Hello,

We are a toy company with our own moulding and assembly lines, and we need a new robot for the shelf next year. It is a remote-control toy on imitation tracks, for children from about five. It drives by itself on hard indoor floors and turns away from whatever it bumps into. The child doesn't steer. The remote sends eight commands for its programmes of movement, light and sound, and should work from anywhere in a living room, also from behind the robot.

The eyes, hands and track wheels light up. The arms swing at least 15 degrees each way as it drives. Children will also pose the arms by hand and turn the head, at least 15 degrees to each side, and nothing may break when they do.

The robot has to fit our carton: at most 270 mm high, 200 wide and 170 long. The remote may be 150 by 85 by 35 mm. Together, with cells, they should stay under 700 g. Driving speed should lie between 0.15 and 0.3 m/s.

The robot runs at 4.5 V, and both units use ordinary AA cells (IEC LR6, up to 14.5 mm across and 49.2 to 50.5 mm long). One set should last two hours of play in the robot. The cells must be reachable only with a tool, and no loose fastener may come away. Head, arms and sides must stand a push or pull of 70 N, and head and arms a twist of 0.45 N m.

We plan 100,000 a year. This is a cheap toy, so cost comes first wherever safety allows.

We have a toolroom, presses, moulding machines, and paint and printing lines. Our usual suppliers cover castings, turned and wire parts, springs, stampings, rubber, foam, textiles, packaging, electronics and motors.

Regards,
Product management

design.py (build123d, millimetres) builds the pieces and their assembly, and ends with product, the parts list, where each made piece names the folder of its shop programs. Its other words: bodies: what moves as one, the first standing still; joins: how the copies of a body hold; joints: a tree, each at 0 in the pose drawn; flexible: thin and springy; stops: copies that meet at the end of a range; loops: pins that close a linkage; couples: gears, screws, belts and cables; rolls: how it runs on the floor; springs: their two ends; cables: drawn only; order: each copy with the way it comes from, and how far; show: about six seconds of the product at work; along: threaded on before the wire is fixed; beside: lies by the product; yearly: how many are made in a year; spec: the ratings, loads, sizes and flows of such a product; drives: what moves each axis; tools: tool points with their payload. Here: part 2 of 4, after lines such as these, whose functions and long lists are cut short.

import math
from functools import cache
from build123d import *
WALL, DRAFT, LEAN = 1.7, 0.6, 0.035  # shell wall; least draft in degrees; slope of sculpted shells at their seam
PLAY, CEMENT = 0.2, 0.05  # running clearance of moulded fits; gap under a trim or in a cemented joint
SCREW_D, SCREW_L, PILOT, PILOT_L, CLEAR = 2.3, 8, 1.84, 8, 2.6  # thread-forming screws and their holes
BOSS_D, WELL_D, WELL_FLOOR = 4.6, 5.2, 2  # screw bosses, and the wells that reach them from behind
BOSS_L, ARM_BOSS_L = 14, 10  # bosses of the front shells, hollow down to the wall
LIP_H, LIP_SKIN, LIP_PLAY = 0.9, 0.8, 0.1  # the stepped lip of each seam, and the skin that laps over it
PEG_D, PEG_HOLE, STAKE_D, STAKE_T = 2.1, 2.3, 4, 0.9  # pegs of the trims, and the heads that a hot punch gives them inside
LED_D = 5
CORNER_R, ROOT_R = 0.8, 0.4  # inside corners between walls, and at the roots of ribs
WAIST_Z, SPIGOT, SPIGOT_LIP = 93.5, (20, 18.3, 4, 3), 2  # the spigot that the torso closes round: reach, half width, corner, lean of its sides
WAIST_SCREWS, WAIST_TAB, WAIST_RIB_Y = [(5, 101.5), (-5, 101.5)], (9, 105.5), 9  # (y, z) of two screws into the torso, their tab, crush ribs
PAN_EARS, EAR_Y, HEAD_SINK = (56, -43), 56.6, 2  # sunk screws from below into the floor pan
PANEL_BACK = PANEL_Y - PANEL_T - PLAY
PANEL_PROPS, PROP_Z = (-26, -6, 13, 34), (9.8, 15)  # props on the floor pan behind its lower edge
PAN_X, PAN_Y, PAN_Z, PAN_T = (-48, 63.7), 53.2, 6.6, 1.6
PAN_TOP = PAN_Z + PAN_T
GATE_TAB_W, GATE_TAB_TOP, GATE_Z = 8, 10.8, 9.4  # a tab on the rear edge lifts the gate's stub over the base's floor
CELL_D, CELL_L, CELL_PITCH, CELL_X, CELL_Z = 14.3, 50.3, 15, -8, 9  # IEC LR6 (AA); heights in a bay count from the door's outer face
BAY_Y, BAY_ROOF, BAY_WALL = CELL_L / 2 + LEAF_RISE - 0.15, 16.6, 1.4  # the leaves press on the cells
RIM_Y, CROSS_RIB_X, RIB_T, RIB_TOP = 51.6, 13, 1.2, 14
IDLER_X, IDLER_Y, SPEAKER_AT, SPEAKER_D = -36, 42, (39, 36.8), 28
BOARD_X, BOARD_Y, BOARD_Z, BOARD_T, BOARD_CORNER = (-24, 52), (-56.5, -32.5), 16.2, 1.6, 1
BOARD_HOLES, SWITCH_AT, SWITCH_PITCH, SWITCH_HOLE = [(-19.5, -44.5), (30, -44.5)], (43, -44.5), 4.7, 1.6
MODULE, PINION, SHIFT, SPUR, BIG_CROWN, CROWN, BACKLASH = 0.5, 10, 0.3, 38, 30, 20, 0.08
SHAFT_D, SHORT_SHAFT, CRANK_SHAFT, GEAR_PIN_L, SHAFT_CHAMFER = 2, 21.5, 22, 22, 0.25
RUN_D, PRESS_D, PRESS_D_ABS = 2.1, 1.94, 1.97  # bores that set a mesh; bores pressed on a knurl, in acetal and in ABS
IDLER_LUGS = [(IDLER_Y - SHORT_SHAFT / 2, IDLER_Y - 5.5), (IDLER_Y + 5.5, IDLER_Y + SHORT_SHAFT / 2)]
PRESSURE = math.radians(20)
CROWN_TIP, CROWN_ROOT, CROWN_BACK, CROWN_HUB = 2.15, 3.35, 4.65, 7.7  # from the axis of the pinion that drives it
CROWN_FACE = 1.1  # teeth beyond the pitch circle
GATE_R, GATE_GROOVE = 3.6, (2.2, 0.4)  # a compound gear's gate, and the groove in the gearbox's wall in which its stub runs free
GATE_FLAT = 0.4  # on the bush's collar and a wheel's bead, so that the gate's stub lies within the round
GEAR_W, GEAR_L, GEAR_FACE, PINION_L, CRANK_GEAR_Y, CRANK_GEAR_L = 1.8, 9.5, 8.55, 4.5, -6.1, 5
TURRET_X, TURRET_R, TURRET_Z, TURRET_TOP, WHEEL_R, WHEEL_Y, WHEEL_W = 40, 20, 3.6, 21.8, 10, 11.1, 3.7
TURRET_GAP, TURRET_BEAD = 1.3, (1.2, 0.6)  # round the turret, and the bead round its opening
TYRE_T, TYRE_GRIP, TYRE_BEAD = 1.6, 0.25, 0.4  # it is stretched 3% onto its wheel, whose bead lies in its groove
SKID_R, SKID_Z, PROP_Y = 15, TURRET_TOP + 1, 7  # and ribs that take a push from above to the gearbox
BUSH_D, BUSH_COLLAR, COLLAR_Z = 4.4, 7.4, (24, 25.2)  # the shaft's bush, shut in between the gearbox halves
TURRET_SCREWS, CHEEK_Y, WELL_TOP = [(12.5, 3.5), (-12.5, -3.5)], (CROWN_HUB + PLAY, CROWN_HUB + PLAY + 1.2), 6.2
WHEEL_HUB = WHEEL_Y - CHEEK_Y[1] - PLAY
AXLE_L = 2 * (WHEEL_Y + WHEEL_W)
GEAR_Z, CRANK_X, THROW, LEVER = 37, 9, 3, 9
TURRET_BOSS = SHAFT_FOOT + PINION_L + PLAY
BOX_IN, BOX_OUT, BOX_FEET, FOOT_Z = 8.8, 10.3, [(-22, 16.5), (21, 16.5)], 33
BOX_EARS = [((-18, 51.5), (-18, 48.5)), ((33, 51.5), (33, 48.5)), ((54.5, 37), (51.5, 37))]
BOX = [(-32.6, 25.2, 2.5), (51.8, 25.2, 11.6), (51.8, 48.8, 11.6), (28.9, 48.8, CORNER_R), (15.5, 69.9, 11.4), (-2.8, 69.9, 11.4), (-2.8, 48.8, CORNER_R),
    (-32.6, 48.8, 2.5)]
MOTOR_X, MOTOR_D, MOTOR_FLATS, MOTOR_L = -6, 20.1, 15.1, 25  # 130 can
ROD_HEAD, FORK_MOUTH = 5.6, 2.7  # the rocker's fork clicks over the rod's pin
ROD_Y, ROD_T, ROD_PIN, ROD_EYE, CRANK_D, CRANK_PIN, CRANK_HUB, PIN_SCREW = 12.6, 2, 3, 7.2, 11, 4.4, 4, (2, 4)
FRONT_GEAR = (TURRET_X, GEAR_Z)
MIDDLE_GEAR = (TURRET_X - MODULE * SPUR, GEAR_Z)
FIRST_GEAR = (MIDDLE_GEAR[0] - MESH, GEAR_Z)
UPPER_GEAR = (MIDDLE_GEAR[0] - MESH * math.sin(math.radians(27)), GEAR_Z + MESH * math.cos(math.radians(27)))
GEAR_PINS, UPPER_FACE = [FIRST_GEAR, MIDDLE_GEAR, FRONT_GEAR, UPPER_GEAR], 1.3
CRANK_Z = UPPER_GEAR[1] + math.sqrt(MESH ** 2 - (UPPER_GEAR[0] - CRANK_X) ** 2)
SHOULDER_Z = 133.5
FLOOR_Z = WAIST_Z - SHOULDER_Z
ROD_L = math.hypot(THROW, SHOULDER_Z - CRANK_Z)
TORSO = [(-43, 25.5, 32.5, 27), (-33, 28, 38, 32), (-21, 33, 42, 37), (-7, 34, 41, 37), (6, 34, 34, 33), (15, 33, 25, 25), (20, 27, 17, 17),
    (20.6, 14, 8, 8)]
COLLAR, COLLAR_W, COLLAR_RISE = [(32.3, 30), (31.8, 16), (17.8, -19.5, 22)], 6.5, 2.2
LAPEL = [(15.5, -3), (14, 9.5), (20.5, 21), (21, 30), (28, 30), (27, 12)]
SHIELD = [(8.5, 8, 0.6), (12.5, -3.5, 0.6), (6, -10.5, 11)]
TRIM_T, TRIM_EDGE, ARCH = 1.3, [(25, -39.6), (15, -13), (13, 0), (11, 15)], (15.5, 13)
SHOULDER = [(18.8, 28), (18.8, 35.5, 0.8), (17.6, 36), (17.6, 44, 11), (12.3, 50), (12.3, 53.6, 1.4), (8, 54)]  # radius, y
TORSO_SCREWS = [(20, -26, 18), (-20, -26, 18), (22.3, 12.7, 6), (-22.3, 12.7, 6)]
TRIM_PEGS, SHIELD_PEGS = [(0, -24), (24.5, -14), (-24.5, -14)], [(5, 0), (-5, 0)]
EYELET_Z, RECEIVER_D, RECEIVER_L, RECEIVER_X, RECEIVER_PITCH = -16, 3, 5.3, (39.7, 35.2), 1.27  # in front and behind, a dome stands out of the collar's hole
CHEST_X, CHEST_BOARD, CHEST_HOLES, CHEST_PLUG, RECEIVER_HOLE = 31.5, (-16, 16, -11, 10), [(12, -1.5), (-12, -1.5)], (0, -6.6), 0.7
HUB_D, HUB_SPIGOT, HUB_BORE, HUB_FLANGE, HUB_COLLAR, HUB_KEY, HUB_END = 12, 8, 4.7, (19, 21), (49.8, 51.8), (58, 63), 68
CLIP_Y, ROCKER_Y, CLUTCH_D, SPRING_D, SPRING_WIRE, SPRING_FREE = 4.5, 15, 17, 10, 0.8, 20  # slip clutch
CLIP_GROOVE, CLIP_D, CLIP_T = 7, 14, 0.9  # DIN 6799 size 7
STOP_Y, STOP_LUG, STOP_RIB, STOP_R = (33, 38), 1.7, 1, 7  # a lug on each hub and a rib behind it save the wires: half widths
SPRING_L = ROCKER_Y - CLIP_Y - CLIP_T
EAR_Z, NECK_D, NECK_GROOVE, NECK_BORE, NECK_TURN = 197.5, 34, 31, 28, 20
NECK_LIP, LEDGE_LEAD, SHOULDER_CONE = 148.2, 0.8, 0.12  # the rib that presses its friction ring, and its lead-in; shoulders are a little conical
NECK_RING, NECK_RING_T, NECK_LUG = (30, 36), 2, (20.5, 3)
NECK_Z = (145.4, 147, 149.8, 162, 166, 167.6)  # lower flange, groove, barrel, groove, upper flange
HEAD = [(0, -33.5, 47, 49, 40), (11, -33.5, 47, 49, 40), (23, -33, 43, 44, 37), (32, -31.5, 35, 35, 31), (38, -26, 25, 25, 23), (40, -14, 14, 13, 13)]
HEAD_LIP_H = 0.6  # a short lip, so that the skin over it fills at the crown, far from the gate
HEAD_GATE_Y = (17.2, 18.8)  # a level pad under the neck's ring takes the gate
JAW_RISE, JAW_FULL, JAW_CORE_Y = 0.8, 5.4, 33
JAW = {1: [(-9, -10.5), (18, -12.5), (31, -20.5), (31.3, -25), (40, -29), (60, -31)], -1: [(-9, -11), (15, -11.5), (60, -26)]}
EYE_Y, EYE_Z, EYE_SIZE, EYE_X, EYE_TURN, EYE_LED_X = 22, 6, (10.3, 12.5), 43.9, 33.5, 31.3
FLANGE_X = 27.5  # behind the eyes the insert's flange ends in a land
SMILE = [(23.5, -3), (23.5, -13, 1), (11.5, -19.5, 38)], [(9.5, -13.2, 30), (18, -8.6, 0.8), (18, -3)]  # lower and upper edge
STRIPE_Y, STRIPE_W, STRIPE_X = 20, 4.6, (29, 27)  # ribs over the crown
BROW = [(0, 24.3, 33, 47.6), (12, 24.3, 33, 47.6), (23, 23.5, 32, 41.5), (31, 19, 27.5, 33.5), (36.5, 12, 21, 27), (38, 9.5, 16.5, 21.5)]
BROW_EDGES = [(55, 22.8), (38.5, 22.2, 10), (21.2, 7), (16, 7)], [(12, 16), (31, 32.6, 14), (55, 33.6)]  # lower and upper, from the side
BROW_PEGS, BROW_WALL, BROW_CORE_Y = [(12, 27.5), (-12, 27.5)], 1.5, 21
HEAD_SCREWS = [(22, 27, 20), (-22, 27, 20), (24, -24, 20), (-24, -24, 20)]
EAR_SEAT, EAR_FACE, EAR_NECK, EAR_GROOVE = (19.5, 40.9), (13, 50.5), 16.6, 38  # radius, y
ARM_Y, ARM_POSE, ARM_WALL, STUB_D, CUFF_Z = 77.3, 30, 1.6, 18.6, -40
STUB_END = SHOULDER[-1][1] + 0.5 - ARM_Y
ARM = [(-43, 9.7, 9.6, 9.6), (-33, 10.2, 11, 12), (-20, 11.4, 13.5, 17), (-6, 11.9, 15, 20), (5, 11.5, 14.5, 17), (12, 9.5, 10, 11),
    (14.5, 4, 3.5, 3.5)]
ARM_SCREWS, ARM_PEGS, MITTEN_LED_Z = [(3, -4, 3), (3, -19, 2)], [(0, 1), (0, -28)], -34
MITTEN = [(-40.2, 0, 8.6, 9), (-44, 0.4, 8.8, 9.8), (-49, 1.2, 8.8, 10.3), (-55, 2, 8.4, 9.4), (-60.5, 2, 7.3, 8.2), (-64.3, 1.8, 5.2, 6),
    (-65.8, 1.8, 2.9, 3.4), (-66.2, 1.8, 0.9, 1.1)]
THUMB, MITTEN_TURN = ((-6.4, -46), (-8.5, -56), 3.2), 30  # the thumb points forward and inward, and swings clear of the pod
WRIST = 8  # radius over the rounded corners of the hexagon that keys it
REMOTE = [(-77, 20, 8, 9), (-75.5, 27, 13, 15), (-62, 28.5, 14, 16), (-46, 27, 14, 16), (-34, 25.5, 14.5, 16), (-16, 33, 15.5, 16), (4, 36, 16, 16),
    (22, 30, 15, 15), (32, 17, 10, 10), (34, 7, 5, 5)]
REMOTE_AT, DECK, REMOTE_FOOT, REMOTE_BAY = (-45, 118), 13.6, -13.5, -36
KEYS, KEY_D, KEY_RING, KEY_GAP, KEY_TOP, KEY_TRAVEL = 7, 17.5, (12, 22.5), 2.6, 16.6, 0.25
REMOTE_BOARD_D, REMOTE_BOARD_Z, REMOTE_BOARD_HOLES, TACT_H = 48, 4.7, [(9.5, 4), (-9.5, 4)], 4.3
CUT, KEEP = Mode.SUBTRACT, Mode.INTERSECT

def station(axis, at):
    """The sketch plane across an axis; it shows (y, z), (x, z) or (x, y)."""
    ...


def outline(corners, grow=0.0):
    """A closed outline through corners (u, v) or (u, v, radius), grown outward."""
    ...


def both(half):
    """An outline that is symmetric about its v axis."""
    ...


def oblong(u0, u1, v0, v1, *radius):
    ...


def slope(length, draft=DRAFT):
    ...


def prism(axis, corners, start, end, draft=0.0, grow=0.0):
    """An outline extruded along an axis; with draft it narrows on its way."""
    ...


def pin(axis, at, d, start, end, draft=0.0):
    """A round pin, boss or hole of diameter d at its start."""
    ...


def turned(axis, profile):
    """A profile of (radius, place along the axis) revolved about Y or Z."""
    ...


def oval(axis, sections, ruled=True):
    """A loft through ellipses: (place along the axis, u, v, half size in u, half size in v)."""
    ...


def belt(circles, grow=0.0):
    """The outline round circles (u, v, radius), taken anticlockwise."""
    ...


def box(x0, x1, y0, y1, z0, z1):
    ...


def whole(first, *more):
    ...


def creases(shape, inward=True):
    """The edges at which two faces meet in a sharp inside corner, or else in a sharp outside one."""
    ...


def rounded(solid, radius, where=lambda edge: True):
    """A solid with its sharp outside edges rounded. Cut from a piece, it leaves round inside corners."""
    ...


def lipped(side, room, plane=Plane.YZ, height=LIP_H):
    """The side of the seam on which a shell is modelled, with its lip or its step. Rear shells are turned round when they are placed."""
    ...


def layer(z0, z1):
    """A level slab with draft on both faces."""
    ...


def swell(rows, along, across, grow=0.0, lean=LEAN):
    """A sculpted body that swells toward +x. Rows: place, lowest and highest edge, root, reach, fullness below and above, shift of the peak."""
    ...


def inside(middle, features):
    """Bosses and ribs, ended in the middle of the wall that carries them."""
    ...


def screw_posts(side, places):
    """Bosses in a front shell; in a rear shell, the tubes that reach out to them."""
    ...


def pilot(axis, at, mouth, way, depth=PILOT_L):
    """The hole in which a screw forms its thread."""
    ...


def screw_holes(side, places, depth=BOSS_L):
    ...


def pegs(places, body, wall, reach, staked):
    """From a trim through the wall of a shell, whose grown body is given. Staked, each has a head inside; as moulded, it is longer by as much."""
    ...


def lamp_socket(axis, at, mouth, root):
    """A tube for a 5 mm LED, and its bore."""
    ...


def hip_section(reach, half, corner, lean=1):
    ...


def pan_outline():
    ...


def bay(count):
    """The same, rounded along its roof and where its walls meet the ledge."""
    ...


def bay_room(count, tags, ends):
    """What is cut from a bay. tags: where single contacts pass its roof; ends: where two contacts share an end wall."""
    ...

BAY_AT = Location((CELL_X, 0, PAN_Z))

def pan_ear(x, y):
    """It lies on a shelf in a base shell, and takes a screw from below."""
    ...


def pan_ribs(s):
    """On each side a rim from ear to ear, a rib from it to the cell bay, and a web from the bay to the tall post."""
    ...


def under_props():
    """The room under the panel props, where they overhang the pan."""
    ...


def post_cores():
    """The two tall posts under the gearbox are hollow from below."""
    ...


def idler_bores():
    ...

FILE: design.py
def make_floor_pan():
    (sx, sy), rim, gap, (wide, high) = SPEAKER_AT, SPEAKER_D / 2, TURRET_R + TURRET_GAP, TURRET_BEAD
    posts = [(at, PAN_TOP - 0.5, BOARD_Z) for at in BOARD_HOLES] + [((x, s * y), PAN_TOP - 0.5 if x > 0 else PAN_Z + BAY_ROOF + 0.5, FOOT_Z)
        for x, y in BOX_FEET for s in (1, -1)]
    with BuildPart() as pan:
        add(prism("Z", pan_outline(), PAN_Z, PAN_TOP))
        add([*pan_ribs(1), *pan_ribs(-1)])
        fillet(creases(pan.part).filter_by(lambda edge: abs(edge.center().Y) < RIM_Y - 0.1 and edge.center().Z < PAN_TOP + 0.1), ROOT_R)
        add(BAY_AT * bay(3))
        add(prism("X", both([(GATE_TAB_W / 2, PAN_TOP), (GATE_TAB_W / 2 - 0.3, GATE_TAB_TOP)]), PAN_X[0], PAN_X[0] + PAN_T))
        add([pan_ear(x, y) for x in PAN_EARS for y in (EAR_Y, -EAR_Y)])
        add([prism("Z", oblong(x - 0.7, x + 0.7, s * (RIM_Y - 0.3), s * PANEL_BACK), PAN_TOP - 0.5, PROP_Z[1], DRAFT) for x in PANEL_PROPS for s in (1, -1)])
        add(under_props(), mode=CUT)
        add([prism("Z", oblong(IDLER_X - 2.4, IDLER_X + 2.4, s * a, s * b), PAN_TOP - 0.5, WHEEL_R + 2.4, 1) for a, b in IDLER_LUGS for s in (1, -1)])
        add(Location((sx, sy, PAN_TOP)) * turned("Z",
            [(rim - 2, -0.5), (rim + 1.3, -0.5), (rim + 1.25, 3), (rim + 0.1, 3), (rim + 0.05, 1), (rim - 2, 1)]))
        add([pin("Z", at, BOSS_D, top, foot, -DRAFT) for at, foot, top in posts])
        fillet(creases(pan.part).filter_by(lambda edge: edge.is_closed and any(math.dist(tuple(edge.arc_center)[:2], at) < 0.1 for at, _, _ in posts)), CORNER_R)
        add([*(pilot("Z", at, top, -1) for at, _, top in posts), *post_cores()], mode=CUT)
        add([BAY_AT * cut for cut in bay_room(3, [(CELL_PITCH, 1), (-CELL_PITCH, -1)], [(CELL_PITCH / 2, 1), (-CELL_PITCH / 2, -1)])], mode=CUT)
        with BuildSketch(Plane.XY.offset(PAN_Z)):
            with Locations((TURRET_X, 0)):
                Circle(gap)
            with Locations((IDLER_X, IDLER_Y), (IDLER_X, -IDLER_Y)):
                Rectangle(2 * WHEEL_R + 1, 7)
                Rectangle(4.6, 10.8)
            with Locations(SWITCH_AT):
                Rectangle(9, 4)
            for k in range(-2, 3):  # sound slots
                with Locations((sx + 4.2 * k, sy)):
                    SlotOverall(2 * math.sqrt(11 ** 2 - (4.2 * k) ** 2), 2.2, rotation=90)
        extrude(amount=PAN_T, mode=CUT)
        add(Pos(TURRET_X, 0, PAN_Z) * turned("Z", [(gap, 0), (gap + 0.2, -high), (gap + wide - 0.2, -high), (gap + wide, 0)]))
        add(idler_bores(), mode=CUT)
    return pan.part


def make_idler():
    with BuildPart() as wheel:
        add(turned("Z", [(1.1, -5.2), (2.4, -5.2), (2.5, -0.7), (8.5, -0.7), (8.6, -3), (WHEEL_R - 0.05, -3, 0.6), (WHEEL_R, 0),
            (WHEEL_R - 0.05, 3, 0.6), (8.6, 3), (8.5, 0.7), (2.5, 0.7), (2.4, 5.2), (1.1, 5.2)]))
    return wheel.part


def make_main_board():
    with BuildPart() as board:
        extrude(Face(outline(oblong(*BOARD_X, *BOARD_Y, BOARD_CORNER))), BOARD_T)
        add([*(pin("Z", at, 2.7, -1, 3) for at in BOARD_HOLES),
            *(pin("Z", (SWITCH_AT[0] + SWITCH_PITCH * k, SWITCH_AT[1]), SWITCH_HOLE, -1, 3) for k in (-1, 0, 1))], mode=CUT)
    return board.part


# ---------------------------------------------------------------- gears, gearbox and turret


def tooth_angle(teeth, radius):
    """Half the angle that an involute tooth fills at a radius; pinions are shifted."""
    involute = lambda angle: math.tan(angle) - angle
    thick = MODULE * (math.pi / 2 + 2 * SHIFT * (teeth == PINION) * math.tan(PRESSURE)) - BACKLASH
    return thick / (MODULE * teeth) + involute(PRESSURE) - involute(math.acos(min(1, MODULE * teeth / 2 * math.cos(PRESSURE) / radius)))


def spur(teeth, z=0.0):
    pitch = MODULE * (teeth / 2 + SHIFT * (teeth == PINION))
    root, tip = pitch - 1.25 * MODULE, pitch + MODULE * (0.9 if teeth == PINION else 1)
    foot, edges = max(root, MODULE * teeth / 2 * math.cos(PRESSURE)), []
    for k in range(teeth):
        on = lambda r, side, n=k: Vector(r, 0, z).rotate(Axis.Z, 360 * n / teeth + side * math.degrees(tooth_angle(teeth, r)))
        edges += [Edge.make_three_point_arc(on(foot, s), on((foot + tip) / 2, s), on(tip, s)) for s in (-1, 1)]
        edges += [Edge.make_line(on(tip, -1), on(tip, 1)), Edge.make_line(on(root, 1), on(root, -1, k + 1))]
        edges += [Edge.make_line(on(root, s), on(foot, s)) for s in (-1, 1) if foot > root]
    return Face(Wire(edges))


def crown_teeth(teeth):
    """Face teeth that point to -z; z counts from the axis of the pinion."""
    r0, sections = MODULE * teeth / 2, []
    for r in (r0 - 0.2, r0 + CROWN_FACE):
        rolling = MODULE * PINION / 2 * r / r0
        thick = math.tau * r / teeth - 2 * rolling * tooth_angle(PINION, rolling) - 1.5 * BACKLASH
        flank = math.tan(math.acos(r0 / r * math.cos(PRESSURE)))
        tip, root = (min(max(thick / 2 + (z - rolling) * flank, 0.1), 0.4 * math.tau * r / teeth) for z in (CROWN_TIP, CROWN_ROOT))
        sections.append(station("X", r) * outline(both([(tip, CROWN_TIP), (root, CROWN_ROOT + 0.05)])))
    tooth = Solid.make_loft(sections, ruled=True)
    return [Rot(Z=360 * k / teeth) * tooth for k in range(teeth)] + [pin("Z", (0, 0), 2 * (r0 + CROWN_FACE) + 0.2, CROWN_ROOT, CROWN_BACK)]


def bore(d, z0, z1):
    """A bore with a lead-in at each end."""
    return turned("Z", [(0, z0 - 1), (d / 2 + 0.2, z0 - 1), (d / 2 + 0.2, z0), (d / 2, z0 + 0.3), (d / 2, z1 - 0.3), (d / 2 + 0.2, z1),
        (d / 2 + 0.2, z1 + 1), (0, z1 + 1)])


def make_pinion():
    with BuildPart() as gear:
        extrude(spur(PINION), PINION_L, dir=(0, 0, 1))
        add(bore(PRESS_D, 0, PINION_L), mode=CUT)
    return gear.part


def make_compound_gear():
    with BuildPart() as gear:
        extrude(spur(SPUR), GEAR_W, dir=(0, 0, 1))
        extrude(spur(PINION, GEAR_W), GEAR_L - GEAR_W, dir=(0, 0, 1))
        add(bore(RUN_D, 0, GEAR_L), mode=CUT)
    return gear.part


def make_crank_gear():
    with BuildPart() as gear:
        extrude(spur(SPUR), GEAR_W, dir=(0, 0, 1))
        add(pin("Z", (0, 0), 4.4, GEAR_W, CRANK_GEAR_L))
        add(bore(PRESS_D, 0, CRANK_GEAR_L), mode=CUT)
    return gear.part


def make_first_crown():
    with BuildPart() as gear:
        add(crown_teeth(BIG_CROWN))
        extrude(spur(PINION, CROWN_BACK), GEAR_FACE - CROWN_BACK, dir=(0, 0, 1))
        add(pin("Z", (0, 0), 4.2, CROWN_ROOT, GEAR_FACE - GEAR_L, DRAFT))
        add(bore(RUN_D, GEAR_FACE - GEAR_L, GEAR_FACE), mode=CUT)
    return gear.part


def make_crown_wheel():
    with BuildPart() as gear:
        add(crown_teeth(CROWN))
        add(pin("Z", (0, 0), 4.5, CROWN_BACK, CROWN_HUB, DRAFT))
        add(bore(PRESS_D, CROWN_ROOT, CROWN_HUB), mode=CUT)
    return gear.part


def shaft(length):
    """Cut wire, knurled where gears and wheels are pressed on."""
    with BuildPart() as wire:
        Cylinder(SHAFT_D / 2, length)
        chamfer(wire.edges().filter_by(GeomType.CIRCLE), SHAFT_CHAMFER)
    return wire.part


def make_short_shaft():
    return shaft(SHORT_SHAFT)


def make_crank_shaft():
    return shaft(CRANK_SHAFT)


def make_wheel_axle():
    return shaft(AXLE_L)


def make_crank():
    with BuildPart() as crank:
        add([pin("Y", (0, 0), CRANK_D, BOX_OUT + PLAY, ROD_Y - PLAY), pin("Y", (0, 0), CRANK_HUB, BOX_OUT + 1, 6.3),
            pin("Y", (THROW, 0), CRANK_PIN, ROD_Y - 1, ROD_Y + ROD_T + PLAY)])
        add([pin("Y", (THROW, 0), 0.8 * PIN_SCREW[0], BOX_OUT + PLAY, 20), pin("Y", (0, 0), PRESS_D, 5, CRANK_SHAFT / 2 + 0.1)], mode=CUT)
    return crank.part


def make_rod():
    with BuildPart() as rod:
        with BuildSketch():
            Circle(ROD_EYE / 2)
            with Locations((ROD_L, 0)):
                Circle(ROD_HEAD / 2)
            with Locations((ROD_L / 2, 0)):
                Rectangle(ROD_L, 4)
            Circle((CRANK_PIN + PLAY) / 2, mode=CUT)
        extrude(amount=ROD_T)
        add(pin("Z", (ROD_L, 0), ROD_PIN, ROD_T, ROD_T + 3.4))
        chamfer(rod.edges().group_by(Axis.Z)[-1], 0.4)
    return rod.part


def gearbox_notches(grow=0.0):
    """Half seats for the turret shaft's bush and the motor's boss, and the way out for its terminals."""
    return [whole(pin("Z", (TURRET_X, 0), BUSH_D - 0.04 + 2 * grow, 18, 28),
        pin("Z", (TURRET_X, 0), BUSH_COLLAR + PLAY + 2 * grow, COLLAR_Z[0] - 0.02 - grow, COLLAR_Z[1] + 0.02 + grow)),
            pin("X", (0, GEAR_Z), 6.2 + 2 * grow, MOTOR_X - 1, MOTOR_X + 3),
            prism("Y", oblong(-36, -30, GEAR_Z - 8.5, GEAR_Z + 8.5), -1, 3.3 + grow, 5, grow)]


def skids():
    """Behind, ahead of and beside the turret's shaft, clear of its roof."""
    back, ahead = TURRET_X - SKID_R, TURRET_X + SKID_R
    return [prism("Y", oblong(back - 0.7, back + 0.7, SKID_Z, 26), 0, 8, DRAFT),
        prism("Y", oblong(TURRET_X - 0.8, TURRET_X + 0.8, SKID_Z + 0.02, 26), 0, SKID_R, DRAFT),
            prism("Y", [(ahead - 1, SKID_Z), (ahead + 0.8, SKID_Z), (ahead + 0.8, SKID_Z + 0.6), (ahead - 5.1, 31.6), (ahead - 6.6, 30.4)], 0,
                8, DRAFT)]


def thrust_post(at, end, wheel=None):
    """It stops a gear on its pin. Beside the teeth of another wheel it is half round, and open toward that wheel."""
    post = pin("Y", at, 4.3, BOX_IN + 0.5, end, DRAFT)
    if wheel:
        toward = math.degrees(math.atan2(wheel[1] - at[1], wheel[0] - at[0]))
        post -= Location((at[0], 0, at[1]), (0, -toward, 0)) * prism("Z", [(0.1, BOX_IN + 1), (-0.05, 0), (3, 0), (3, BOX_IN + 1)], -3, 3)
    return post


def gearbox_rooms(left):
    """For the motor and for the gears, with the motor's front wall between them. On the left two wheels run close in the corner, so its radius is small."""
    front_wall = prism("Y", oblong(MOTOR_X + 0.05, MOTOR_X + 1.45, 20, 60), BOX_IN + 0.5, -2, DRAFT)
    motor, gears = ((prism("Y", BOX, -1, BOX_IN, DRAFT, -wall) - front_wall).solids().sort_by(Axis.X)[k] for k, wall in enumerate((1.5, 1.4)))
    return [rounded(room, radius, lambda edge: edge.center().Y > 0) for room, radius in ((motor, CORNER_R), (gears, ROOT_R if left else CORNER_R))]


def gate_groove():
    half, depth = GATE_GROOVE[0] / 2, GATE_GROOVE[1]
    return turned("Y", [(GATE_R - half, 0), (GATE_R + half, 0), (GATE_R + half - depth, depth), (GATE_R - half + depth, depth)])


def gearbox_half(left):
    """Modelled on the +y side of the seam."""
    low = GEAR_L - GEAR_FACE + PLAY
    posts = [thrust_post(UPPER_GEAR, UPPER_FACE + PLAY, MIDDLE_GEAR)] if left else [
        thrust_post(FIRST_GEAR, low), thrust_post(MIDDLE_GEAR, low, UPPER_GEAR), thrust_post(FRONT_GEAR, low, (TURRET_X, 0)),
        thrust_post(UPPER_GEAR, GEAR_L - UPPER_FACE + PLAY)]
    seat = BUSH_COLLAR / 2 + 1.5
    with BuildPart() as half:
        add(prism("Y", BOX, 0, BOX_OUT, DRAFT))
        fillet(half.faces().sort_by(Axis.Y)[-1].edges(), 1.9)
        add([extrude(station("Y", 0) * belt([(*a, 2.55), (*b, 2.7)]), -(8.2 if left else 3), taper=DRAFT, mode=Mode.PRIVATE) for a, b in BOX_EARS])
        add([prism("Y", oblong(x - 3.6, x + 3.6, FOOT_Z - 0.05, FOOT_Z + 1.85), BOX_OUT - 0.5, y + 3, DRAFT) for x, y in BOX_FEET])
        fillet(creases(half.part).filter_by(lambda edge: edge.center().Y > BOX_OUT - 0.1), ROOT_R)
        add([prism("Y", oblong(TURRET_X - seat, TURRET_X + seat, SKID_Z - 0.1, 27), 0, seat, DRAFT), *skids(),
            *(pin("Y", at, 4.6, BOX_OUT - 0.5, 12.3) for at in GEAR_PINS)])
        if not left:  # a fence between the wires and the crank
            add(prism("Y", oblong(-2.2, -2.2 + RIB_T, 42, 58), BOX_IN, 16.5, DRAFT))
        add(gearbox_rooms(left), mode=CUT)
        if left:
            add([Location((x, BOX_IN, z)) * gate_groove() for x, z in (MIDDLE_GEAR, FRONT_GEAR)], mode=CUT)
        add(posts)
        add(pin("Y", (CRANK_X, CRANK_Z), CRANK_HUB + 2.6, BOX_IN + 0.5, 7))
        add([box(x, x + 1.2, MOTOR_FLATS / 2 + 0.05, BOX_IN + 0.5, 26, 48) for x in (-12, -24)])
        add([*(pin("Y", at, SHAFT_D + 0.04, GEAR_PIN_L / 2 + 0.1, 0, -DRAFT) for at in GEAR_PINS),
            pin("Y", (CRANK_X, CRANK_Z), CRANK_HUB + PLAY, 5, 12), *gearbox_notches()], mode=CUT)
        add([pilot("Y", at, 0, 1, 7) if left else pin("Y", at, CLEAR, -1, 4) for at, _ in BOX_EARS], mode=CUT)
        add([prism("Z", both([(CLEAR / 2, -CLEAR / 2, 1.2), (CLEAR / 2 + 0.1, 5)]), FOOT_Z - 1, FOOT_Z + 3).moved(Location((x, y)))
            for x, y in BOX_FEET], mode=CUT)
        if not left:
            mirror(about=Plane.XZ, mode=Mode.REPLACE)
    return half.part


def make_gearbox_left():
    return gearbox_half(True)


def make_gearbox_right():
    return gearbox_half(False)


def make_turret_bush():
    """The long bearing of the turret shaft. The turret's roof bears on its lower end; lifted, the crown wheel hangs on its upper end."""
    r, top, (c0, c1) = BUSH_D / 2, GEAR_Z - CROWN_HUB - PLAY, COLLAR_Z
    with BuildPart() as bush:
        add(turned("Z", [(0, TURRET_TOP), (r - 0.2, TURRET_TOP), (r, TURRET_TOP + 0.2), (r, c0), (BUSH_COLLAR / 2, c0), (BUSH_COLLAR / 2, c1), (r, c1),
            (r, c1 + 1.6), (r - 0.1, top), (0, top)]))
        add([bore(RUN_D, TURRET_TOP, top), box(BUSH_COLLAR / 2 - GATE_FLAT, BUSH_COLLAR, -5, 5, c0, c1)], mode=CUT)
    return bush.part


def make_turret_carrier():
    wall, (y0, y1) = 1.4, CHEEK_Y
    roof = TURRET_TOP - wall
    with BuildPart() as carrier:
        add(pin("Z", (0, 0), 2 * TURRET_R, TURRET_Z, TURRET_TOP, 1))
        fillet(carrier.faces().sort_by(Axis.Z)[-1].edges(), 1.5 * wall)
        add(pin("Z", (0, 0), 2 * (TURRET_R - wall), TURRET_Z, roof, 1), mode=CUT)
        add([prism("Z", oblong(-18, 18, s * y0, s * y1), TURRET_Z, roof + 0.5, -DRAFT) & pin("Z", (0, 0), 2 * TURRET_R - 1.8, 0, 30)
            for s in (1, -1)])
        add([pin("Z", (0, 0), 5.6, roof + 0.5, TURRET_BOSS, 1), *(pin("Z", at, BOSS_D, WELL_TOP, roof + 0.5, -DRAFT) for at in TURRET_SCREWS)])
        fillet(creases(carrier.part), wall / 2)
        # headroom for the stretched tyres
        add([prism("Z", oblong(-4, 4, s * (WHEEL_Y - 0.4), s * (WHEEL_Y + WHEEL_W + 0.4), 1), roof - 0.1, roof + 0.35, 10) for s in (1, -1)], mode=CUT)
        r = (SHAFT_D + PLAY) / 2
        add(prism("Y", both([(r + 0.1, 2), (r, WHEEL_R + r, r - 0.05)]), -y1 - 0.4, y1 + 0.4), mode=CUT)  # slots for the axle
        add([bore(RUN_D, TURRET_BOSS, TURRET_TOP), *(pilot("Z", at, WELL_TOP, 1) for at in TURRET_SCREWS)], mode=CUT)
        add([pin("Z", at, 2.6, TURRET_TOP, WELL_TOP + PILOT_L + 1.2, DRAFT) for at in TURRET_SCREWS], mode=CUT)
    return carrier.part


def make_turret_cover():
    low = TURRET_Z - 1.4
    with BuildPart() as cover:
        add(turned("Z", [(0, low), (TURRET_R, low, 0.8), (TURRET_R, TURRET_Z), (0, TURRET_Z)]))
        # fingers that close the axle's slots
        add([prism("Z", oblong(-1, 1, s * CHEEK_Y[0], s * CHEEK_Y[1]), TURRET_Z, WHEEL_R - (SHAFT_D + PLAY) / 2, DRAFT) for s in (1, -1)])
        add([pin("Z", at, 7.4, TURRET_Z, WELL_TOP, 1) for at in TURRET_SCREWS])
        add([whole(pin("Z", at, 5, low, WELL_TOP - 1.5, 1), pin("Z", at, CLEAR, low, 8)) for at in TURRET_SCREWS], mode=CUT)
        add([prism("Z", oblong(-8.4, 8.4, s * (WHEEL_Y - 0.2), s * (WHEEL_Y + WHEEL_W + 0.5), 0.6), low, TURRET_Z) for s in (1, -1)], mode=CUT)
        add([box(s * 7, s * 8.4, -s * 6, -s, low, TURRET_Z) for s in (1, -1)], mode=CUT)
    return cover.part


def rim_bead(r):
    middle = WHEEL_W / 2
    return [(r, middle - 0.7), (r + TYRE_BEAD, middle - 0.4), (r + TYRE_BEAD, middle + 0.4), (r, middle + 0.7)]


def make_drive_wheel():
    r = WHEEL_R - TYRE_T
    with BuildPart() as wheel:
        add(turned("Z", [(0, -WHEEL_HUB), (2.2, -WHEEL_HUB), (2.3, 0), (r, 0, 0.3), *rim_bead(r), (r, WHEEL_W, 0.3), (r - 1.3, WHEEL_W), (r - 1.4, 1.4),
            (2.5, 1.4), (2.4, WHEEL_W), (0, WHEEL_W)]))
        add([bore(PRESS_D, -WHEEL_HUB, WHEEL_W), box(r + TYRE_BEAD - GATE_FLAT + 0.05, WHEEL_R, -5, 5, 0, WHEEL_W)], mode=CUT)
    return wheel.part


def make_tyre():
    """As moulded; on its wheel it is 0.2 larger in radius, 0.9 clear of the turret's wall and 0.5 of its roof."""
    r = WHEEL_R - TYRE_T - TYRE_GRIP
    with BuildPart() as tyre:
        add(turned("Z", [(r, 0.1), (WHEEL_R, 0.1, 0.8), (WHEEL_R, WHEEL_W - 0.1, 0.8), (r, WHEEL_W - 0.1), *rim_bead(r)[::-1]]))
    return tyre.part


# ---------------------------------------------------------------- torso and shoulders


@cache
def torso_body(side, grow=0.0):
    full = 2.7 if side > 0 else 3
    return swell([(z, -w, w, 0, ahead if side > 0 else behind, full, full, 0) for z, w, ahead, behind in TORSO], (0, 0, 1), (0, 1, 0), grow)


def shoulder_boss(grow=0.0):
    profile = [(0, 24), (SHOULDER[0][0], 24), *SHOULDER[1:], (0, SHOULDER[-1][1] + 0.2)] if not grow else [(0, 20), (17.6 + grow, 20),
        (17.6 + grow, 43.2, 11 + grow), (12.3 + grow, 49.3), (12.3 + grow, 53.7 + grow), (0, 54 + grow)]
    boss = turned("Y", profile)
    return [boss, boss.mirror(Plane.XZ)]


def torso_room(grow):
    return [torso_body(1, grow) & layer(FLOOR_Z - grow, 40), *shoulder_boss(grow)]


def torso_notches(grow=0.0):
    """Openings for the hip's spigot, the hubs and the neck."""
    r, groove, step = NECK_D / 2 + PLAY + grow, NECK_GROOVE / 2 + PLAY / 2 + grow, NECK_Z[2] - 0.1 - SHOULDER_Z - grow
    lip = NECK_LIP - SHOULDER_Z
    return [prism("Z", hip_section(*SPIGOT), FLOOR_Z - 5, FLOOR_Z + 3, grow=PLAY + grow), pin("Y", (0, 0), HUB_D + PLAY + 2 * grow, -60, 60),
            turned("Z", [(0, 10), (groove + LEDGE_LEAD, 10), (groove + LEDGE_LEAD, lip), (groove, lip + LEDGE_LEAD), (groove, step),
                (r, step + SHOULDER_CONE), (r, 28), (0, 28)])]


def collar(grow=0.0):
    """The outer edge of the collar, drawn forward."""
    return prism("X", both(COLLAR), -9, 50, 1, 0.5 + grow)


def arm_stops():
    """In each shoulder, a rib between two gussets: a block with a rounded pocket above and below."""
    y0, y1 = STOP_Y[0] - 0.6, STOP_Y[1] + 0.6
    block = (prism("Y", [(STOP_R, -STOP_RIB - 0.6), (16, -8), (18, 0), (16, 8), (STOP_R, STOP_RIB + 0.6)], 20, 50) & shoulder_boss(-WALL / 2)[0]
        & prism("X", oblong(y0 - 1.4, y1 + 1.4, -9, 9), 6, 19, -DRAFT))
    pocket = rounded(prism("X", oblong(y0, y1, STOP_RIB - 0.02, 12), STOP_R - 2, 19, DRAFT) & pin("Y", (0, 0), 2 * (SHOULDER[2][0] - WALL - 0.05), 20, 50), ROOT_R)
    stop = block.cut(pocket, pocket.mirror(Plane.XY))
    return [stop, stop.mirror(Plane.XZ)]


def neck_ledge(side):
    """The rib in the neck's groove. It thins toward the seam, and so rides up on the friction ring."""
    low, high, wide = NECK_LIP - SHOULDER_Z, NECK_Z[2] - SHOULDER_Z - 0.1 + SHOULDER_CONE / 2, 18.8 if side > 0 else 21  # behind, it joins the screw tubes
    return prism("Y", [(0, low + LEDGE_LEAD), (2.5, low), (40, low - slope(37.5)), (40, high + slope(40)), (0, high)], -30, 30) & prism("X",
        oblong(-wide, wide, 0, 30), 0, 50, -DRAFT)


def rod_guides():
    """Beside each rod's head a rib with a sloping nose, and ahead of it a web that backs it while the rocker is pushed on."""
    y0, y1 = ROD_Y - 1.5, ROD_Y - 0.35
    beside = prism("X", oblong(y0, y1, -4.5, 4.5), 6, 50, -DRAFT) - prism("Z", [(5.9, y0 + 0.5), (8, y1 + 0.1), (5.9, y1 + 0.1)], -5, 5)
    ahead = prism("X", oblong(y1 - 0.5, ROD_Y + ROD_T, -RIB_T / 2, RIB_T / 2), LEVER + ROD_HEAD / 2 + 0.3, 50, -DRAFT)
    return [part for rib in (beside, ahead) for part in (rib, rib.mirror(Plane.XZ))]


def torso_shell(side):
    posts = [((-u, EYELET_Z + v), CHEST_X, 7.2) for u, v in CHEST_HOLES] + [((y, z - SHOULDER_Z), SPIGOT[0], BOSS_L + 2) for y, z in WAIST_SCREWS]
    band = collar() - prism("X", both(COLLAR), -10, 51, -1, -COLLAR_W - 0.6) - box(-10, 51, -24.5, 24.5, 24, 40)
    with BuildPart() as shell:
        add(torso_body(side))
        add(band & torso_body(side, COLLAR_RISE))
        add([prism("X", [(s * y, z) for y, z in LAPEL], -9, 50, 1, 0.5) & torso_body(side, 1.1) for s in (1, -1)])
        if side > 0:
            add((prism("X", both(SHIELD), 25, 50, grow=2.4) - prism("X", both(SHIELD), 24, 51, grow=0.2)) & torso_body(side, 1.7))
        add(shoulder_boss())
        add(layer(FLOOR_Z, 40), mode=KEEP)
        add(rounded(torso_body(side, -WALL) & layer(FLOOR_Z + WALL, 40), CORNER_R, lambda edge: edge.center().Z < FLOOR_Z + 2 * WALL and edge.center().X > 0),
            mode=CUT)
        add(shoulder_boss(-WALL), mode=CUT)
        ribs = [neck_ledge(side),
            *(prism("X", oblong(s * (HUB_FLANGE[1] + 0.3), s * (HUB_FLANGE[1] + 1.5), -9, 8 if side > 0 else 11.5), 0, 50, -DRAFT) for s in (1, -1))]
        # gussets on the floor
        ribs += [prism("X", oblong(y - RIB_T / 2, y + RIB_T / 2, FLOOR_Z + 1, FLOOR_Z + 7), SPIGOT[0] + SPIGOT_LIP + 0.6, 50, -DRAFT)
            for y in (-12, -5, 5, 12)]
        if side < 0:  # the neck's lug stops against these
            stop = NECK_LUG[0] * math.sin(math.radians(NECK_TURN)) + NECK_LUG[1] * math.cos(math.radians(NECK_TURN))
            ribs += [prism("X", oblong(s * (stop - 0.03), s * (stop + 2.6), NECK_Z[0] - SHOULDER_Z - 0.5, NECK_LIP - SHOULDER_Z + 0.5),
                16.6, 40, -DRAFT) for s in (1, -1)]
        else:  # posts for the chest board, and for the screws at the waist
            ribs += [*rod_guides(), *(pin("X", at, BOSS_D, x, 50, -DRAFT) for at, x, _ in posts)]
        add([rib & torso_body(side, -WALL / 2) for rib in ribs])
        if side < 0:
            fillet(creases(shell.part).filter_by(lambda edge: abs(edge.center().Y) < 14 and edge.center().X > SPIGOT[0] and edge.center().Z < FLOOR_Z + 8), ROOT_R)
            add(arm_stops())
        add(lipped(side, torso_room), mode=KEEP)
        add(inside(torso_body(side, -WALL / 2), screw_posts(side, TORSO_SCREWS)))
        add(torso_notches(), mode=CUT)
        add(screw_holes(side, TORSO_SCREWS), mode=CUT)
        if side > 0:
            add([*(pin("X", at, PEG_HOLE, 24, 50) for at in TRIM_PEGS + SHIELD_PEGS), *(pilot("X", at, x, 1, depth) for at, x, depth in posts)], mode=CUT)
        eyelet = RECEIVER_X[side < 0]
        add([pin("X", (0, EYELET_Z), RECEIVER_D + PLAY, eyelet - 9.7, 50),
            pin("X", (0, EYELET_Z), RECEIVER_D + 1.1, eyelet + 1.05, eyelet - 1.7, -15)], mode=CUT)
    return shell.part


def make_torso_front():
    return torso_shell(1)


def make_torso_rear():
    return torso_shell(-1)


def trim_pegs(places, staked):
    return pegs(places, lambda grow: torso_body(1, grow), WALL, 0.7, staked)


def trim_edges(grow=0.0):
    """What bounds the chest trim: the collar, the shoulders and its flanks."""
    flanks = [(TRIM_EDGE[0][0] + 1.5, -44), *TRIM_EDGE[1:], (-30, TRIM_EDGE[-1][1] + 2), (-30, -44)]
    return [collar(0.15 + grow), pin("Y", (0, 0), 2 * (SHOULDER[0][0] + 0.2 + grow), -45, 45), prism("Y", flanks, -45, 45, grow=grow)]

def make_chest_trim(staked=True):
    crease = prism("X", both([(23, 0), (22.5, -10), (17.5, -41)]), 20, 50, 1)
    with BuildPart() as trim:
        add(torso_body(1, TRIM_T))
        add(torso_body(1, TRIM_T + 0.35) & crease)
        add(torso_body(1, TRIM_T + 0.9) & collar(2.2))  # bead round the collar
        add(layer(FLOOR_Z + 0.2, TRIM_EDGE[-1][1] - 1), mode=KEEP)
        add(torso_body(1, CEMENT), mode=CUT)
        add([*trim_edges(), oval("X", [(x, 0, FLOOR_Z, *ARCH) for x in (25, 51)])], mode=CUT)
        add(trim_pegs(TRIM_PEGS, staked))
    return trim.part


def make_shield(staked=True):
    with BuildPart() as shield:
        add(prism("X", both(SHIELD), 25, 50) & torso_body(1, TRIM_T))
        add(torso_body(1, CEMENT), mode=CUT)
        add(trim_pegs(SHIELD_PEGS, staked))
    return shield.part


def make_chest_board():
    with BuildPart() as board:
        extrude(Face(outline(oblong(*CHEST_BOARD, BOARD_CORNER))), BOARD_T)
        add([*(pin("Z", at, 2.7, -1, 3) for at in CHEST_HOLES), *(pin("Z", (RECEIVER_PITCH * k, 0), RECEIVER_HOLE, -1, 3) for k in (-1, 0, 1))], mode=CUT)
    return board.part


def hub_core():
    return turned("Y", [(0, 0), (HUB_BORE / 2 - 0.1, 0), (HUB_BORE / 2 + 0.1, HUB_FLANGE[1]), (3.9, HUB_FLANGE[1] + 2), (4.6, HUB_END + 20),
        (0, HUB_END + 20)])


def make_shoulder_hub():
    """Hollow journal: keyed in the arm, kept in the shoulder by a collar, with the clutch's flange and spigot at its inner end."""
    r, spigot, (f0, f1), (c0, c1), (k0, k1) = HUB_D / 2, HUB_SPIGOT / 2, HUB_FLANGE, HUB_COLLAR, HUB_KEY
    groove = [(CLIP_GROOVE / 2, CLIP_Y), (CLIP_GROOVE / 2, CLIP_Y + CLIP_T + 0.05)]
    with BuildPart() as hub:
        add(turned("Y", [(0, 2.8), (spigot - 0.4, 2.8), (spigot, 3.2), (spigot, CLIP_Y), *groove, (spigot, CLIP_Y + CLIP_T + 0.05),
            (spigot, f0),
                         (CLUTCH_D / 2, f0), (CLUTCH_D / 2, f1), (r, f1), (r, c0 - 0.1), (8, c0), (8, c1), (r, c1 + 0.05), (r, k0), (7.5, k0),
                             (7.5, k1), (r, k1), (r, HUB_END), (0, HUB_END)]))
        add([box(-8, 8, k0 - 1, k1 + 1, s * (r + 0.1), s * 9) for s in (1, -1)], mode=CUT)  # flats that key it
        add(box(-STOP_LUG, STOP_LUG, *STOP_Y, -STOP_R + 2, -STOP_R - 3))
        add(hub_core(), mode=CUT)
    return hub.part


def make_rocker():
    """Clutch disc with the forked lever that the rod works."""
    fork = both([(0.6, LEVER - 3.2, 0.55), (0.6, LEVER - 1), (FORK_MOUTH / 2, LEVER), (FORK_MOUTH / 2, LEVER + 1.2), (2.6, LEVER + 3.7)])
    with BuildPart() as rocker:
        extrude(station("Y", HUB_FLANGE[0]) * belt([(0, 0, CLUTCH_D / 2), (LEVER, 0, 3.4)]), 1.8)
        extrude(station("Y", HUB_FLANGE[0] - 1.5) * belt([(0, 0, HUB_SPIGOT / 2 + 1.6), (LEVER, 0, 3)]), HUB_FLANGE[0] - 1.5 - ROCKER_Y, taper=DRAFT)
        add([pin("Y", (LEVER, 0), ROD_PIN + PLAY, 10, 25), pin("Y", (0, 0), HUB_SPIGOT + PLAY, ROCKER_Y, 25, -DRAFT)], mode=CUT)
        add(prism("Y", [(x, z, *r) for z, x, *r in fork], ROCKER_Y, HUB_FLANGE[0], -DRAFT), mode=CUT)
    return rocker.part


def make_clutch_spring():
    with BuildPart() as spring:
        with BuildSketch():
            Circle(SPRING_D / 2)
            Circle(SPRING_D / 2 - SPRING_WIRE, mode=CUT)
        extrude(amount=SPRING_L)
    return spring.part


# ---------------------------------------------------------------- arms


@cache
def arm_body(side, grow=0.0):
    return swell([(z, -w, w, 0, ahead if side > 0 else behind, 3.5, 3.5, 0) for z, w, ahead, behind in ARM], (0, 0, 1), (0, 1, 0), grow)


def arm_room(grow):
    return [arm_body(1, grow) & layer(CUFF_Z - grow, 30)]


def wrist(turn):
    return [((WRIST + 0.45) * math.cos(a), (WRIST + 0.45) * math.sin(a), 3) for a in (math.radians(turn + 60 * k) for k in range(6))]


def arm_notches(grow=0.0):
    """The bore and keyed pocket for the hub, and the opening for the wrist."""
    key = pin("Y", (0, 0), 15.3 + 2 * grow, HUB_KEY[0] - ARM_Y - 0.1, HUB_KEY[1] - ARM_Y + 0.1) & box(-9, 9, -30, 0, -HUB_D / 2 - 0.2 - grow,
        HUB_D / 2 + 0.2 + grow)
    return [pin("Y", (0, 0), HUB_D + 0.1 + 2 * grow, -30, -7), key, prism("Z", wrist(30 + MITTEN_TURN), CUFF_Z - 5, CUFF_Z + 2, grow=0.1 + grow)]


def arm_shell(side, mirrored):
    """Modelled with its stub toward -y."""
    with BuildPart() as shell:
        add(arm_body(side))
        add(arm_body(side, 0.5) & layer(CUFF_Z - 2, CUFF_Z + 3.2))  # cuff
        add(turned("Y", [(0, STUB_END - 0.2), (STUB_D / 2, STUB_END + 0.3), (STUB_D / 2, -6), (0, -6)]))
        add(layer(CUFF_Z, 30), mode=KEEP)
        add(arm_body(side, -ARM_WALL) & layer(CUFF_Z + ARM_WALL, 30), mode=CUT)
        if side > 0:  # a saddle for the LED
            add(prism("X", oblong(-3.5, 3.5, MITTEN_LED_Z - 1.2, MITTEN_LED_Z - 0.03), 0, 20, -DRAFT) & arm_body(side, -ARM_WALL / 2))
        add(lipped(side, arm_room), mode=KEEP)
        add(inside(arm_body(side, -ARM_WALL / 2), screw_posts(side, ARM_SCREWS)))
        add([*arm_notches(), pin("Z", (0, 0), LED_D + 0.1, MITTEN_LED_Z - 2, MITTEN_LED_Z + 1)], mode=CUT)
        add(screw_holes(side, ARM_SCREWS, ARM_BOSS_L), mode=CUT)
        if side > 0:
            add([*(pin("X", at, PEG_HOLE, 8, 20) for at in ARM_PEGS), box(-2, 0, -9, 9, ARM[-2][0], 20)], mode=CUT)  # the lip ends under the tip
        if mirrored:
            mirror(about=Plane.XZ, mode=Mode.REPLACE)
    return shell.part


def make_left_arm_front():
    return arm_shell(1, False)


def make_right_arm_front():
    return arm_shell(1, True)


def make_left_arm_rear():
    return arm_shell(-1, True)


def make_right_arm_rear():
    return arm_shell(-1, False)


def make_arm_trim(staked=True):
    """A round boss and a ribbed oval, joined by a web."""
    button = turned("Z", [(0, -3), (6.3, -3), (6.1, 1, 0.5), (4.9, 1.1), (4.6, 2, 0.5), (2, 2.3), (1.6, 1.8), (0.9, 2.4), (0, 2.4)])
    plaque = oval("X", [(-4, 0, 0, 7.4, 13.6), (0.9, 0, 0, 7, 13.1), (1.9, 0, 0, 6.2, 12.3), (2.3, 0, 0, 4.8, 10.6)])
    grooves = [prism("Y", [(1.4, z - 0.5), (1.4, z + 0.5), (3, z + 1.3), (3, z - 1.3)], -9, 9)
        & oval("X", [(1, 0, 0, 4.8, 10.6), (3.2, 0, 0, 5.6, 11.4)]) for z in (-6, 0, 6)]
    with BuildPart() as trim:
        add(Location((14.6, 0, 0), (0, 85, 0)) * button)
        add(Location((13.1, 0, -20.5), (0, 8, 0)) * plaque.cut(*grooves))
        add(box(12, 15.9, -1.5, 1.5, -9, -4.5))
        add([arm_body(1, CEMENT), box(0, 20, -9, 9, -33.1, -40)], mode=CUT)  # with a flat for the gate
        add(pegs(ARM_PEGS, lambda grow: arm_body(1, grow), ARM_WALL, 0.7, staked))
    return trim.part


def mitten_core():
    r = WRIST - 1.8
    return oval("Z", [(-20, 0, 0, r + 0.2, r + 0.2), (-55, 0, 0.1, r - 0.3, r - 0.4), (-60.5, 0, 0.9, 4.9, 4.7), (-63.6, 0, 1.4, 2.6, 2.8)])


def make_mitten():
    """One moulding serves both hands: its wrist is set two faces further for the right."""
    (y0, z0), (y1, z1), r = THUMB
    length = math.dist((y0, z0), (y1, z1))
    thumb = turned("Z", [(0, -2), (r - 0.6, -2), (r + 0.2, length + r, r - 0.4), (0, length + r)])
    with BuildPart() as mitten:
        add(oval("Z", [(z, 0, y, a, b) for z, y, a, b in MITTEN], ruled=False))
        add(turned("Z", [(6.5, CUFF_Z - 0.15), (12, CUFF_Z - 0.75), (12, CUFF_Z), (6.5, CUFF_Z)]), mode=CUT)  # draft on its shoulder
        add(Location((0, y0, z0), (180 - math.degrees(math.atan2(y0 - y1, z0 - z1)), 0, 0)) * thumb)
        add(prism("Z", wrist(30), CUFF_Z - 1, CUFF_Z + 2.5))
        # flange inside the cuff
        add(turned("Z", [(0, CUFF_Z + 1.7), (7, CUFF_Z + 1.7), (WRIST + 0.05, CUFF_Z + 1.85), (WRIST + 0.05, CUFF_Z + 3.15), (6.2, CUFF_Z + 3.27),
            (0, CUFF_Z + 3.27)]))
        add(mitten_core(), mode=CUT)
    return mitten.part


# ---------------------------------------------------------------- neck and head


@cache
def head_body(side, grow=0.0, full=None):
    shape = (full or 3.6, 2.25, -3) if side > 0 else (2.5, 2.2, 0)
    rows = [(y, low, high, 0, ahead if side > 0 else behind, *shape) for y, low, high, ahead, behind in HEAD]
    return swell([(-r[0], *r[1:]) for r in rows[:0:-1]] + rows, (0, 1, 0), (0, 0, 1), grow)


def jaw_room(side, grow):
    """The hollow of the helmet's jaw."""
    return (head_body(side, JAW_RISE + grow, JAW_FULL) & prism("Y", [*JAW[side], (60, -45), (-9, -45)], -50, 50, grow=grow)
        & prism("X", oblong(-JAW_CORE_Y - WALL, JAW_CORE_Y + WALL, -50, 0), -12, 60, 1.5, grow))


def head_room(grow):
    return [head_body(1, grow), jaw_room(1, grow)]


def features(grow=0.0):
    """The two eyes and the smile, drawn forward with draft."""
    eyes = [oval("X", [(x, y, EYE_Z, EYE_SIZE[0] + g, EYE_SIZE[1] + g) for x, g in ((20, grow + slope(20, 1)), (54, grow - slope(14, 1)))])
        for y in (EYE_Y, -EYE_Y)]
    lower, upper = SMILE
    smile = [*lower, *((-c[0], *c[1:]) for c in lower[::-1]), *((-c[0], *c[1:]) for c in upper[::-1]), *upper]
    return whole(prism("X", smile, 21, 53, 1, grow + slope(20, 1)), *eyes)


def head_notches(grow=0.0):
    """Seats of the ear caps and of the neck, each with a slot for its key."""
    r, seat = EAR_NECK + PLAY + grow, NECK_GROOVE + PLAY + 2 * grow
    ear = turned("Y", [(0, 30), (r + 1.5, 30), (r + 1.5, EAR_GROOVE + 0.2 + grow), (r, EAR_GROOVE + 0.3 + grow), (r, 46), (0, 46)])
    neck = turned("Z", [(0, -42), (seat / 2, -42), (seat / 2, NECK_Z[4] - EAR_Z - 0.1 - grow),
        (NECK_D / 2 + 0.3 + grow, NECK_Z[4] - EAR_Z - 0.1 + SHOULDER_CONE - grow), (NECK_D / 2 + 0.3 + grow, -26), (0, -26)])
    keys = [box(-2, 1.2 + grow, -39.9, 39.9, 15, 18 + grow), box(-2, 1.2 + grow, -17.1 - grow, 17.1 + grow, NECK_Z[4] - EAR_Z - 1.6 - grow, -27)]
    return [ear, ear.mirror(Plane.XZ), neck, *keys]


def ear_collars(grow=0.0):
    collar = turned("Y", [(0, 31), (EAR_SEAT[0] + 1 + grow, 31), (EAR_SEAT[0] + 1 + grow, EAR_SEAT[1] - 0.3 + grow, 0.8),
        (0, EAR_SEAT[1] + 0.3 + grow)])
    return [collar, collar.mirror(Plane.XZ)]


def head_shell(side):
    low, high = NECK_Z[3] - EAR_Z + 0.05, NECK_Z[4] - EAR_Z + 0.2  # the ring that lies in the neck's groove
    with BuildPart() as shell:
        add(head_body(side))
        # the helmet's jaw
        add(head_body(side, JAW_RISE, JAW_FULL) & prism("Y", [*JAW[side], (60, -45), (-9, -45)], -50, 50)
            & prism("X", oblong(-41, 41, -50, 0), -12, 60, 1.5))
        if side > 0:  # three ribs over the crown
            ribs = [prism("Z", oblong(-12, STRIPE_X[abs(k)], k * STRIPE_Y - STRIPE_W / 2, k * STRIPE_Y + STRIPE_W / 2, 2.2), 34, 55)
                for k in (-1, 0, 1)]
            add([rib & head_body(side, 0.6) for rib in ribs])
        add(ear_collars())
        add(head_body(side, -WALL), mode=CUT)
        add(jaw_room(side, -WALL), mode=CUT)
        add(turned("Z", [(0, low), (15, low), (19, low + 0.35), (19, high), (0, high)]))
        add(box(-1, 2.2, *HEAD_GATE_Y, low + 0.05, low + 1))
        if side > 0:  # the ring's top runs on to the chin
            add(prism("Y", [(-2, -40), (40, -40), (40, high + slope(40) + 0.05), (-2, high + 0.05)], -21, 21)
                & prism("X", oblong(-19.2, 19.2, -41, -20), -3, 41, -DRAFT) & jaw_room(side, -WALL / 2))
        else:  # the seam's step runs out through the ring's top
            add(box(-2, HEAD_LIP_H + LIP_PLAY, -20, 20, high - 1.2, high + 1), mode=CUT)
        add(lipped(side, head_room, height=HEAD_LIP_H), mode=KEEP)
        add(inside(whole(head_body(side, -WALL / 2), jaw_room(side, -WALL / 2)), screw_posts(side, HEAD_SCREWS)))
        add(head_notches(), mode=CUT)
        add(screw_holes(side, HEAD_SCREWS), mode=CUT)
        if side > 0:
            add([features(0.1), *(pin("X", at, PEG_HOLE, 36, 50) for at in BROW_PEGS)], mode=CUT)
    return shell.part


def make_head_front():
    return head_shell(1)


def make_head_rear():
    return head_shell(-1)


def make_face_insert():
    """Eye rings and smile, with a flange that is cemented inside the face and a socket behind each eye."""
    dish = turned("Z", [(0, -0.9), (1.5, -0.9), (3.2, -1.1), (3.7, -0.5), (5.6, -0.6), (6.2, -1.2), (6.8, -0.7), (8, -0.9), (10.5, 1), (0, 1)])
    sockets = [lamp_socket("X", (y, EYE_Z), EYE_LED_X, 50) for y in (EYE_Y, -EYE_Y)]
    with BuildPart() as insert:
        add(features() & head_body(1, 0.25))
        add(features(1.4) & head_body(1, -WALL - CEMENT))
        add([head_body(1, -WALL - 1.2), box(0, FLANGE_X, -40, 40, -30, 30)], mode=CUT)
        add([tube & head_body(1, -WALL - 0.6) for tube, _ in sockets])
        add([bore for _, bore in sockets], mode=CUT)
        add([Location((EYE_X, s * EYE_Y, EYE_Z)) * Rot(Z=s * EYE_TURN) * Rot(Y=90) * dish for s in (1, -1)], mode=CUT)
    return insert.part


def brow_bead(inset=0.0):
    rows = [(y, low + inset, high - inset, reach - 13, reach - inset, 4, 1.9, -1.3) for y, low, high, reach in BROW]
    return swell([(-r[0], *r[1:]) for r in rows[:0:-1]] + rows, (0, 1, 0), (0, 0, 1), lean=0.02)


def brow_core(grow=0.0):
    return brow_bead(BROW_WALL - grow) & prism("X", oblong(-BROW_CORE_Y, BROW_CORE_Y, 10, 45), 20, 55, 1, grow)


def make_brow_band(staked=True):
    """A rounded bead, hollow behind, on a strip that shows as a lip under it."""
    with BuildPart() as brow:
        add(head_body(1, 1.3))
        add(brow_bead())
        add(prism("Y", [*BROW_EDGES[0], *BROW_EDGES[1]], -45, 45), mode=KEEP)
        add([head_body(1, CEMENT), *ear_collars(0.1)], mode=CUT)
        add(brow_core(), mode=CUT)
        add(pegs(BROW_PEGS, lambda grow: head_body(1, grow), WALL, 0.7, staked))
        add([pin("X", at, PEG_D + 0.8, 41, 50, -DRAFT) & brow_bead(BROW_WALL / 2) - head_body(1, 0.3) for at in BROW_PEGS])  # the pegs' feet
    return brow.part


def make_ear_cap():
    (seat_r, seat_y), (face_r, face_y) = EAR_SEAT, EAR_FACE
    with BuildPart() as ear:
        add(turned("Y", [(0, EAR_GROOVE - 1.3), (EAR_NECK + 1.4, EAR_GROOVE - 1.3), (EAR_NECK + 1.4, EAR_GROOVE), (EAR_NECK, EAR_GROOVE + 0.15, ROOT_R),
            (EAR_NECK, seat_y - 0.15, ROOT_R), (seat_r, seat_y + 0.1), (seat_r, seat_y + 0.7), (face_r, face_y, 0.6), (0, face_y)]))
        # the face falls away from its seam
        add(prism("Z", [(0, face_y), (20, face_y - 0.7), (20, 55), (-20, 55), (-20, face_y - 0.7)], -20, 20), mode=CUT)
        add([Rot(Y=45 + 90 * k) * prism("Z", [(face_r - 1, face_y + 0.3), (seat_r - 0.5, seat_y + 0.8), (24, seat_y + 0.8), (24, face_y + 0.3)], -2,
            2) for k in range(4)], mode=CUT)
        seam = both([(face_r - 0.25, face_y - 0.25), (seat_r - 0.1, seat_y + 0.5), (seat_r + 2, seat_y + 0.5), (seat_r + 2, face_y + 1)])
        add(prism("X", [(y, z) for z, y in seam], -0.25, 0.25), mode=CUT)  # a fine line in the plane of the head's seam
        add(box(-1, 1, EAR_GROOVE - 0.3, 39.7, 16, 17.8))  # key
        add(ear_core(), mode=CUT)
    return ear.part


def ear_core():
    return turned("Y", [(0, 20), (15.6, 20), (15.1, 43.5, CORNER_R), (11.6, 48.6, CORNER_R), (0, 48.6)])


def neck_core():
    return pin("Z", (0, 0), NECK_BORE + 0.3, NECK_Z[0] - 15, NECK_Z[5] + 1, 0.55)


def make_neck():
    r, flange, groove, bore_r, cone = NECK_D / 2, NECK_RING[1] / 2, NECK_GROOVE / 2, NECK_BORE / 2 - 0.3, SHOULDER_CONE
    z0, z1, z2, z3, z4, z5 = NECK_Z
    with BuildPart() as neck:
        add(turned("Z", [(0, z0), (bore_r, z0), (flange, z0 + 2 * cone), (flange, z1 - cone), (groove, z1), (groove, z2), (r, z2 + cone), (r - 0.5, z3 - cone),
                         (groove, z3), (groove, z4), (r, z4 + cone), (r, z5 - 2 * cone), (bore_r, z5), (0, z5)]))
        # keys for the head, and the stop lug
        add([box(-1, 1, -16.9, 16.9, z4 - 1.5, z4 + 0.5), prism("X", oblong(-NECK_LUG[1], NECK_LUG[1], z0 + 0.2, z1 - 0.1), -15.6, -NECK_LUG[0], 1)])
        add(neck_core(), mode=CUT)
    return neck.part


def make_neck_ring():
    with BuildPart() as ring:
        with BuildSketch():
            Circle(NECK_RING[1] / 2)
            Circle(NECK_RING[0] / 2, mode=CUT)
        extrude(amount=NECK_RING_T)
    return ring.part


# ---------------------------------------------------------------- remote

REMOTE_BAY_AT = Location((0, REMOTE_BAY, REMOTE_FOOT))
KEY_TURNS = [90 + 360 * k / KEYS for k in range(KEYS)]
KEY_R, KEY_FOOT = sum(KEY_RING) / 2, REMOTE_BOARD_Z + BOARD_T + TACT_H


@cache
def remote_body(side, grow=0.0):
    """The upper (1) or lower (-1) half, with its deck or foot flat."""
    rows = [(y, -w, w, 0, above if side > 0 else below, 3.6, 3.6, 0) for y, w, above, below in REMOTE]
    flat = (DECK if side > 0 else -REMOTE_FOOT) + grow
    return (swell(rows, (0, 1, 0), (0, 0, 1), grow)
        & prism("X", oblong(REMOTE[0][0] + 0.1, REMOTE[-1][0] - 0.1, -50, 50), -3, flat, 1.5, grow)).rotate(Axis.Y, -90 * side)


def key_outline():
    """One of the keys of the ring, lying on +x."""
    (inner, outer), half = KEY_RING, math.pi / KEYS
    edge = lambda x: x * math.tan(half) - KEY_GAP / 2 / math.cos(half)
    return [(v, u, *r) for u, v, *r in both([(edge(inner - 0.4), inner - 0.4, 0.8), (edge(outer - 1.7), outer - 1.7, 1), (0, outer + 0.9, 18)])]
